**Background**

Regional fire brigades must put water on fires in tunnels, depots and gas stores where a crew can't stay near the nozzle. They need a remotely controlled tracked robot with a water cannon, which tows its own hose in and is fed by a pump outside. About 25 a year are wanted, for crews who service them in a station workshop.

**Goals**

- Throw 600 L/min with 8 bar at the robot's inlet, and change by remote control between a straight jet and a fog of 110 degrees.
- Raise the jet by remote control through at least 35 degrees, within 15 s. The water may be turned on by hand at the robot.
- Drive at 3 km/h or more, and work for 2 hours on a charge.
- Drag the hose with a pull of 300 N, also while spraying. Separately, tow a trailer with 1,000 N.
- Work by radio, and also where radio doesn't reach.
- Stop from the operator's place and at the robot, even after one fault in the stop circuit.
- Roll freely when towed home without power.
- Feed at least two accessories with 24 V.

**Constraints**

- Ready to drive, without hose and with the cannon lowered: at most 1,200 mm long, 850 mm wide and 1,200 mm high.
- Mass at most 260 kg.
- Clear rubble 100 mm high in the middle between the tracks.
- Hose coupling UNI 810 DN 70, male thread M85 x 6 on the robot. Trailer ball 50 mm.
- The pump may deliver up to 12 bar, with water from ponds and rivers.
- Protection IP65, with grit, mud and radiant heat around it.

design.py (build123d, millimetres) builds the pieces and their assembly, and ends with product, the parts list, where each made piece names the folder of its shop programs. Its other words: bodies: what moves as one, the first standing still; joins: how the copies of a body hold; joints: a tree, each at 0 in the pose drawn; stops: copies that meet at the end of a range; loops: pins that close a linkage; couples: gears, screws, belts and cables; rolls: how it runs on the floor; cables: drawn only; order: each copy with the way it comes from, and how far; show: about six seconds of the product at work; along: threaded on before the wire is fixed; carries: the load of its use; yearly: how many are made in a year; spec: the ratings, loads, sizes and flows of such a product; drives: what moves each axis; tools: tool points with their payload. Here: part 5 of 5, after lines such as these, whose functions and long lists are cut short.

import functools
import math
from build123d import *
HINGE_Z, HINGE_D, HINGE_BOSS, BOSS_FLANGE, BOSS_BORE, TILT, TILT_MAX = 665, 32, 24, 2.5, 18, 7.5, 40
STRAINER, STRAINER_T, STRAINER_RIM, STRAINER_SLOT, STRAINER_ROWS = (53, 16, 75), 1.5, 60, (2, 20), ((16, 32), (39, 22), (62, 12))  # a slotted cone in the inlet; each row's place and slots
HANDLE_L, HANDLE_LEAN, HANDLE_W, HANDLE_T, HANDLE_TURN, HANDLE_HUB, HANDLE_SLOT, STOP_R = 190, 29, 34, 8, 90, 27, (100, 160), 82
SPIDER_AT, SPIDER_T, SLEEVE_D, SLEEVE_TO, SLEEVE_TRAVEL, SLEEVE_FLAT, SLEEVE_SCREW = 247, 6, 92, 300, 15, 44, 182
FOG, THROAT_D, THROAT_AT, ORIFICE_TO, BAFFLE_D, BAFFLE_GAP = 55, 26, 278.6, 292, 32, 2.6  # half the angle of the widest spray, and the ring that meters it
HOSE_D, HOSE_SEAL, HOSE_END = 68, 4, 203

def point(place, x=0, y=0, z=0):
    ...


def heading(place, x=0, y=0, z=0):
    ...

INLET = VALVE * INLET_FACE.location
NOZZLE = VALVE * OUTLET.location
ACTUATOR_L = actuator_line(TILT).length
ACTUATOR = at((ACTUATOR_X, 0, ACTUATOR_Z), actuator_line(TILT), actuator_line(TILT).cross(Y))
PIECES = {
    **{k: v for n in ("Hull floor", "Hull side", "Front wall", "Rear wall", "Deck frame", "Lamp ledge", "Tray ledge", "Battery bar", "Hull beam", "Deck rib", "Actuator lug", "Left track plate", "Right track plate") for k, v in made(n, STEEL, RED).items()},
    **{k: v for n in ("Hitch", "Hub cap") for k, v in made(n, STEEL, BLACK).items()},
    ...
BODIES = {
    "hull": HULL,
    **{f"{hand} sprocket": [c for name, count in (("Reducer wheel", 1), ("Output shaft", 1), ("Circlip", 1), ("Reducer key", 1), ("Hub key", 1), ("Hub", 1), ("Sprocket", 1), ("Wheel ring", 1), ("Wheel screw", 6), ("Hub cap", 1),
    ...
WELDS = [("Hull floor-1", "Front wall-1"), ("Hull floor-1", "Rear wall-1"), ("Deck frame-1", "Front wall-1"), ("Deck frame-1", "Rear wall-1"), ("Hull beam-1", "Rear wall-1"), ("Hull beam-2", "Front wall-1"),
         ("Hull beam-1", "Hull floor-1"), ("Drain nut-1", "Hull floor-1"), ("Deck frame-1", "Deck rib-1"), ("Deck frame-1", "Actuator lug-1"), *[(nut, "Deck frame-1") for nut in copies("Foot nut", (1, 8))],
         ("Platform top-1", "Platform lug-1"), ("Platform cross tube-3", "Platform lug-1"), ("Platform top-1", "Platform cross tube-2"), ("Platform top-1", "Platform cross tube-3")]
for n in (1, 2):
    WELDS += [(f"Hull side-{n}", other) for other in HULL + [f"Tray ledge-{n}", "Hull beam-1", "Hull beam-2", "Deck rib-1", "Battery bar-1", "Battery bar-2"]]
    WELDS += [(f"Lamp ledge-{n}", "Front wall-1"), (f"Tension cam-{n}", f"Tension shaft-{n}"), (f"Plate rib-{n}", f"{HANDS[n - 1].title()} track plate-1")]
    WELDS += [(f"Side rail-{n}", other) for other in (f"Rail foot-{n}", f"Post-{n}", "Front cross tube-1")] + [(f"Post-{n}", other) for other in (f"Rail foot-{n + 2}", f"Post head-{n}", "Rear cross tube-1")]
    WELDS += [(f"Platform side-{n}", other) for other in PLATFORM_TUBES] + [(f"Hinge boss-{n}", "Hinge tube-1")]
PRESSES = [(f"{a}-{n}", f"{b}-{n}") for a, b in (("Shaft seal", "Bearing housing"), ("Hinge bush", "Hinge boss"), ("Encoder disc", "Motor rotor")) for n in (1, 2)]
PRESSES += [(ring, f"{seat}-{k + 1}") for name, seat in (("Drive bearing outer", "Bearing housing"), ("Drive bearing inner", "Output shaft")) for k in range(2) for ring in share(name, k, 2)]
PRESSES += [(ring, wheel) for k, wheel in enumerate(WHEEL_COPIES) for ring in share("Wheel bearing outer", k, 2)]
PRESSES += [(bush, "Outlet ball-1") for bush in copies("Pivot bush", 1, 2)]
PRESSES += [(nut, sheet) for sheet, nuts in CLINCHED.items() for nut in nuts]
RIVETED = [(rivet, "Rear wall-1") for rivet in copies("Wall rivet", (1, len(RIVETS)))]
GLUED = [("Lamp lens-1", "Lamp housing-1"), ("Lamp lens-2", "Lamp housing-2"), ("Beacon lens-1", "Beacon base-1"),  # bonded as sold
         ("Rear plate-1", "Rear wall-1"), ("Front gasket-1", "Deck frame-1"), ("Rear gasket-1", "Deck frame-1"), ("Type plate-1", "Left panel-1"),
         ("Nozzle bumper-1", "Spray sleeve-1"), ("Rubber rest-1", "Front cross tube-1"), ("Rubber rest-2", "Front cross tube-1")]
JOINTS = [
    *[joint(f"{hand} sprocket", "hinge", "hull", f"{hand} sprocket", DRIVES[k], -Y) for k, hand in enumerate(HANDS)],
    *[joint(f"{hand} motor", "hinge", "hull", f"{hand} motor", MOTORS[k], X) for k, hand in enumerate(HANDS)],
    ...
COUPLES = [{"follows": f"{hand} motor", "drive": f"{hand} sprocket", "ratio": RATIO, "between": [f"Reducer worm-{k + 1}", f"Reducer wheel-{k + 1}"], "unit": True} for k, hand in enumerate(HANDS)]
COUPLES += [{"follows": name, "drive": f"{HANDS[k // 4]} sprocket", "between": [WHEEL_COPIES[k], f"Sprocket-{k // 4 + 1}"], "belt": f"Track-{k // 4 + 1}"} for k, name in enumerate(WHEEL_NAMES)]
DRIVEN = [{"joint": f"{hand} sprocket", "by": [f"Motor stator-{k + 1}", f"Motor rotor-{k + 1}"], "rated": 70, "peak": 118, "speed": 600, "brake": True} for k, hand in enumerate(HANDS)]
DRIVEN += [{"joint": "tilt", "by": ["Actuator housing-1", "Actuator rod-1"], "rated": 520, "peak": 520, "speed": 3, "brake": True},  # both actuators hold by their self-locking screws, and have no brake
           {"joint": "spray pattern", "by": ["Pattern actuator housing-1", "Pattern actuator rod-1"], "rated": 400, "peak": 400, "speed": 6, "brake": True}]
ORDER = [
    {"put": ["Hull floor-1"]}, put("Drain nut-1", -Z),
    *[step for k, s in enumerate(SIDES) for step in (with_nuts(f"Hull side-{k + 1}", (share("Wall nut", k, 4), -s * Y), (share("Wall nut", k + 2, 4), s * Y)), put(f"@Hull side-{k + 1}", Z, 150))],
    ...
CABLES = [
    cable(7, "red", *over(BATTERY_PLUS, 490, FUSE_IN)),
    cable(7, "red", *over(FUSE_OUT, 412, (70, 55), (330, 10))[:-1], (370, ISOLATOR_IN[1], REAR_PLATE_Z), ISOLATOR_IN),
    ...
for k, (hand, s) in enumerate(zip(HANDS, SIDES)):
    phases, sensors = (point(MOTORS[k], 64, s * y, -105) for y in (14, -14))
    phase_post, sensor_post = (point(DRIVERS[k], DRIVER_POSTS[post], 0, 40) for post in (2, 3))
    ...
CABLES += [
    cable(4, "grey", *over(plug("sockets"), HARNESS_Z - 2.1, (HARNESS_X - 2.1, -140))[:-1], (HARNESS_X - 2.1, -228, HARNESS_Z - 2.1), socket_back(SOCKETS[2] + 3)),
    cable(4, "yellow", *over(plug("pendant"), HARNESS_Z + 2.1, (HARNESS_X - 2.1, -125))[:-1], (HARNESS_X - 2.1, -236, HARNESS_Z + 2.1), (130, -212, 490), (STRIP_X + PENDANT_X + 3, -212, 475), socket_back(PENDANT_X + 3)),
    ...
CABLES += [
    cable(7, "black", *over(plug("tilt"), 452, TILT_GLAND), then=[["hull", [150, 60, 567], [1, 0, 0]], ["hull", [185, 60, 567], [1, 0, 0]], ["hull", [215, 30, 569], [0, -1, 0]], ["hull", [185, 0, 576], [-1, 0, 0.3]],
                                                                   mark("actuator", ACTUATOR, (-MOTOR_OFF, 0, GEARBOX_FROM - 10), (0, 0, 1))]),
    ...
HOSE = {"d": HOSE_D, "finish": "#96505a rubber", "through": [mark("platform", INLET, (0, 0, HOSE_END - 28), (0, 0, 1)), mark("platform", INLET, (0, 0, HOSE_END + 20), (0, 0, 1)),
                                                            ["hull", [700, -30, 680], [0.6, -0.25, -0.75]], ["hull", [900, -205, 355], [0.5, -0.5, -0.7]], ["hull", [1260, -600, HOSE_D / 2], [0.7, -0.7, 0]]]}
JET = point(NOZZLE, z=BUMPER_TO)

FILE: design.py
# Tipping, about the rear rollers: the weight holds with 625 N m. At 8 bar the jet takes 297 if level and 317 if nodded down, fog 57% of that, and the hose 0.9 for each newton that drags it.
# Only the tracks can pull on the hose, so the board limits the drivers' forward current before the nose gets light. It adds up jet (by the transmitter, which lies past the ball
# and reads nothing while the valve is shut), slope and pull, and keeps the sum under two thirds of the weight's moment. On the level, that lets the robot drag its hose with 460 N
# while the valve is shut, 260 N behind fog and 110 N behind the jet; a longer line is laid dry, and charged in place. Standing, the jet has a factor of 2. The trailer setting counts the pull at the ball, 0.34 up.
# At the 12 bar that the waterway bears, the jet is 560 N and takes 474 at worst, so from 9.2 bar, two thirds of the moment at 200 kg, the sleeve is held at fog. The guard stays fed in a stop, and draws the sleeve back.
JET_REACTION = 620  # for the strength of monitor and platform: a tenth over the jet at 12 bar

product = {
    "name": "Tracked firefighting robot",
    "yearly": 25,
    "pieces": PIECES,
    "bodies": BODIES,
    "joins": [[a, b, how] for pairs, how in ((WELDS, "weld"), (PRESSES, "press"), (RIVETED, "stake"), (GLUED, "glue")) for a, b in pairs],
    "joints": JOINTS,
    "stops": [{"joint": "tilt", "at": -TILT, "between": ["Platform side-1", "Rubber rest-1"]},
              {"joint": "valve", "at": 0, "between": ["Handle arm-1", "Stop screw-1"]}, {"joint": "valve", "at": -HANDLE_TURN, "between": ["Handle arm-1", "Stop screw-2"]},
              {"joint": "spray pattern", "at": 0, "between": ["Spray sleeve-1", "Nozzle barrel-1"]}],
    "loops": [{"between": ["actuator rod", "platform"], "at": point(ACTUATOR, z=ACTUATOR_L), "axis": [0, 1, 0]}],
    "couples": COUPLES,
    "rolls": {"along": [-1, 0, 0], "wheels": [["left sprocket", "Sprocket-1"], ["right sprocket", "Sprocket-2"]]},  # it runs on its tracks, which the sprockets drive from above the floor
    "drives": DRIVEN,
    "tools": [{"on": "Nozzle barrel-1", "at": JET, "payload_kg": 15}],  # the water in the monitor and the full hose that hangs on it, taken at the tip
    # 48 V, 80 A: battery, fuse, isolator, contactor, then each motor driver (25 A, peaks limited to 42 A); back through the minus bar.
    # Between isolator and contactor, two branch fuses: 10 A to the converter, and 15 A from the charging socket, which is dead while the isolator is off.
    # 24 V, 15 A: the converter supplies the control board through the start switch; 3.3 V, 0.5 A is made on the board.
    # Each track motor: three phases from its driver (orange); Hall sensors, thermistor and encoder to that driver (grey); the driver takes CAN from the board (violet).
    # From the board's plugs, inside the hull: two brakes (0.8 A each), contactor coil and the drivers' enables, all behind the stop and a fuse of 3 A.
    # To the outside, each with its own fuse: two lamps (1 A each), tilt actuator (relay bridge, 6 A, fuse 10 A) with its potentiometer, pattern actuator (bridge, fuse 2 A),
    # pressure transmitter (50 mA), radio (CAN, 0.5 A), and the row of sockets (2 A through a diode, and an RS-485 bus of their own), one of which feeds the beacon.
    # The stop has two channels (0.2 A). Each passes the pendant's button (yellow lead) or the bridging plug, a stop relay of the radio and a contact of each hull button, all in series,
    # and holds one force-guided relay; either relay cuts contactor, brakes, enables and tilt. The radio's relays open on its stop, or when it hears neither transmitter nor pendant.
    # With no current at all, a key winds the tilt actuator up for a fresh battery or fuse, and the wheel screws come out for towing.
    "cables": CABLES + [HOSE],
    "order": ORDER,
    "show": [{"move": {"valve": -HANDLE_TURN, "tilt": -TILT}, "seconds": 0.7}, {"light": True, "seconds": 0.2}, {"move": {"roll": 600}, "seconds": 1.3},
             {"move": {"valve": 0, "outlet": 8}, "seconds": 0.7}, {"move": {"tilt": TILT_MAX - TILT, "spray pattern": SLEEVE_TRAVEL}, "seconds": 1.5},
             {"move": {"tilt": 0, "spray pattern": 0, "outlet": 0}, "seconds": 1.2}, {"move": {"roll": 0}, "seconds": 1.2}],
    "carries": [{"on": ["Nozzle barrel-1"], "newtons": JET_REACTION, "way": heading(NOZZLE, z=-1)}],
    "spec": {
        "grams": 200000,
        "volts": 48, "watts": 2400, "ip": 65, "run_hours": 2,  # 1,920 Wh, with the drives at work a third of the time
        "flows": [{"of": "water", "bar": 8, "in": point(INLET, z=HOSE_END - 40), "out": point(NOZZLE, x=22, z=ORIFICE_TO + 1), "open": {"valve": 0}, "shut": {"valve": -HANDLE_TURN}, "bore": STRAINER_SLOT[0]}],  # the narrowest way is a slot of the strainer
        "loads": [{"in": "Valve body-1", "bar": 12}, {"in": "Elbow-1", "bar": 12}, {"on": "Tow ball-1", "newtons": 1000, "way": [1, 0, 0]}, {"on": "Hose tail-1", "newtons": 300, "way": [1, 0, 0]}],
        "mates": [["Inlet-1", "M85x6"]],
    },
}
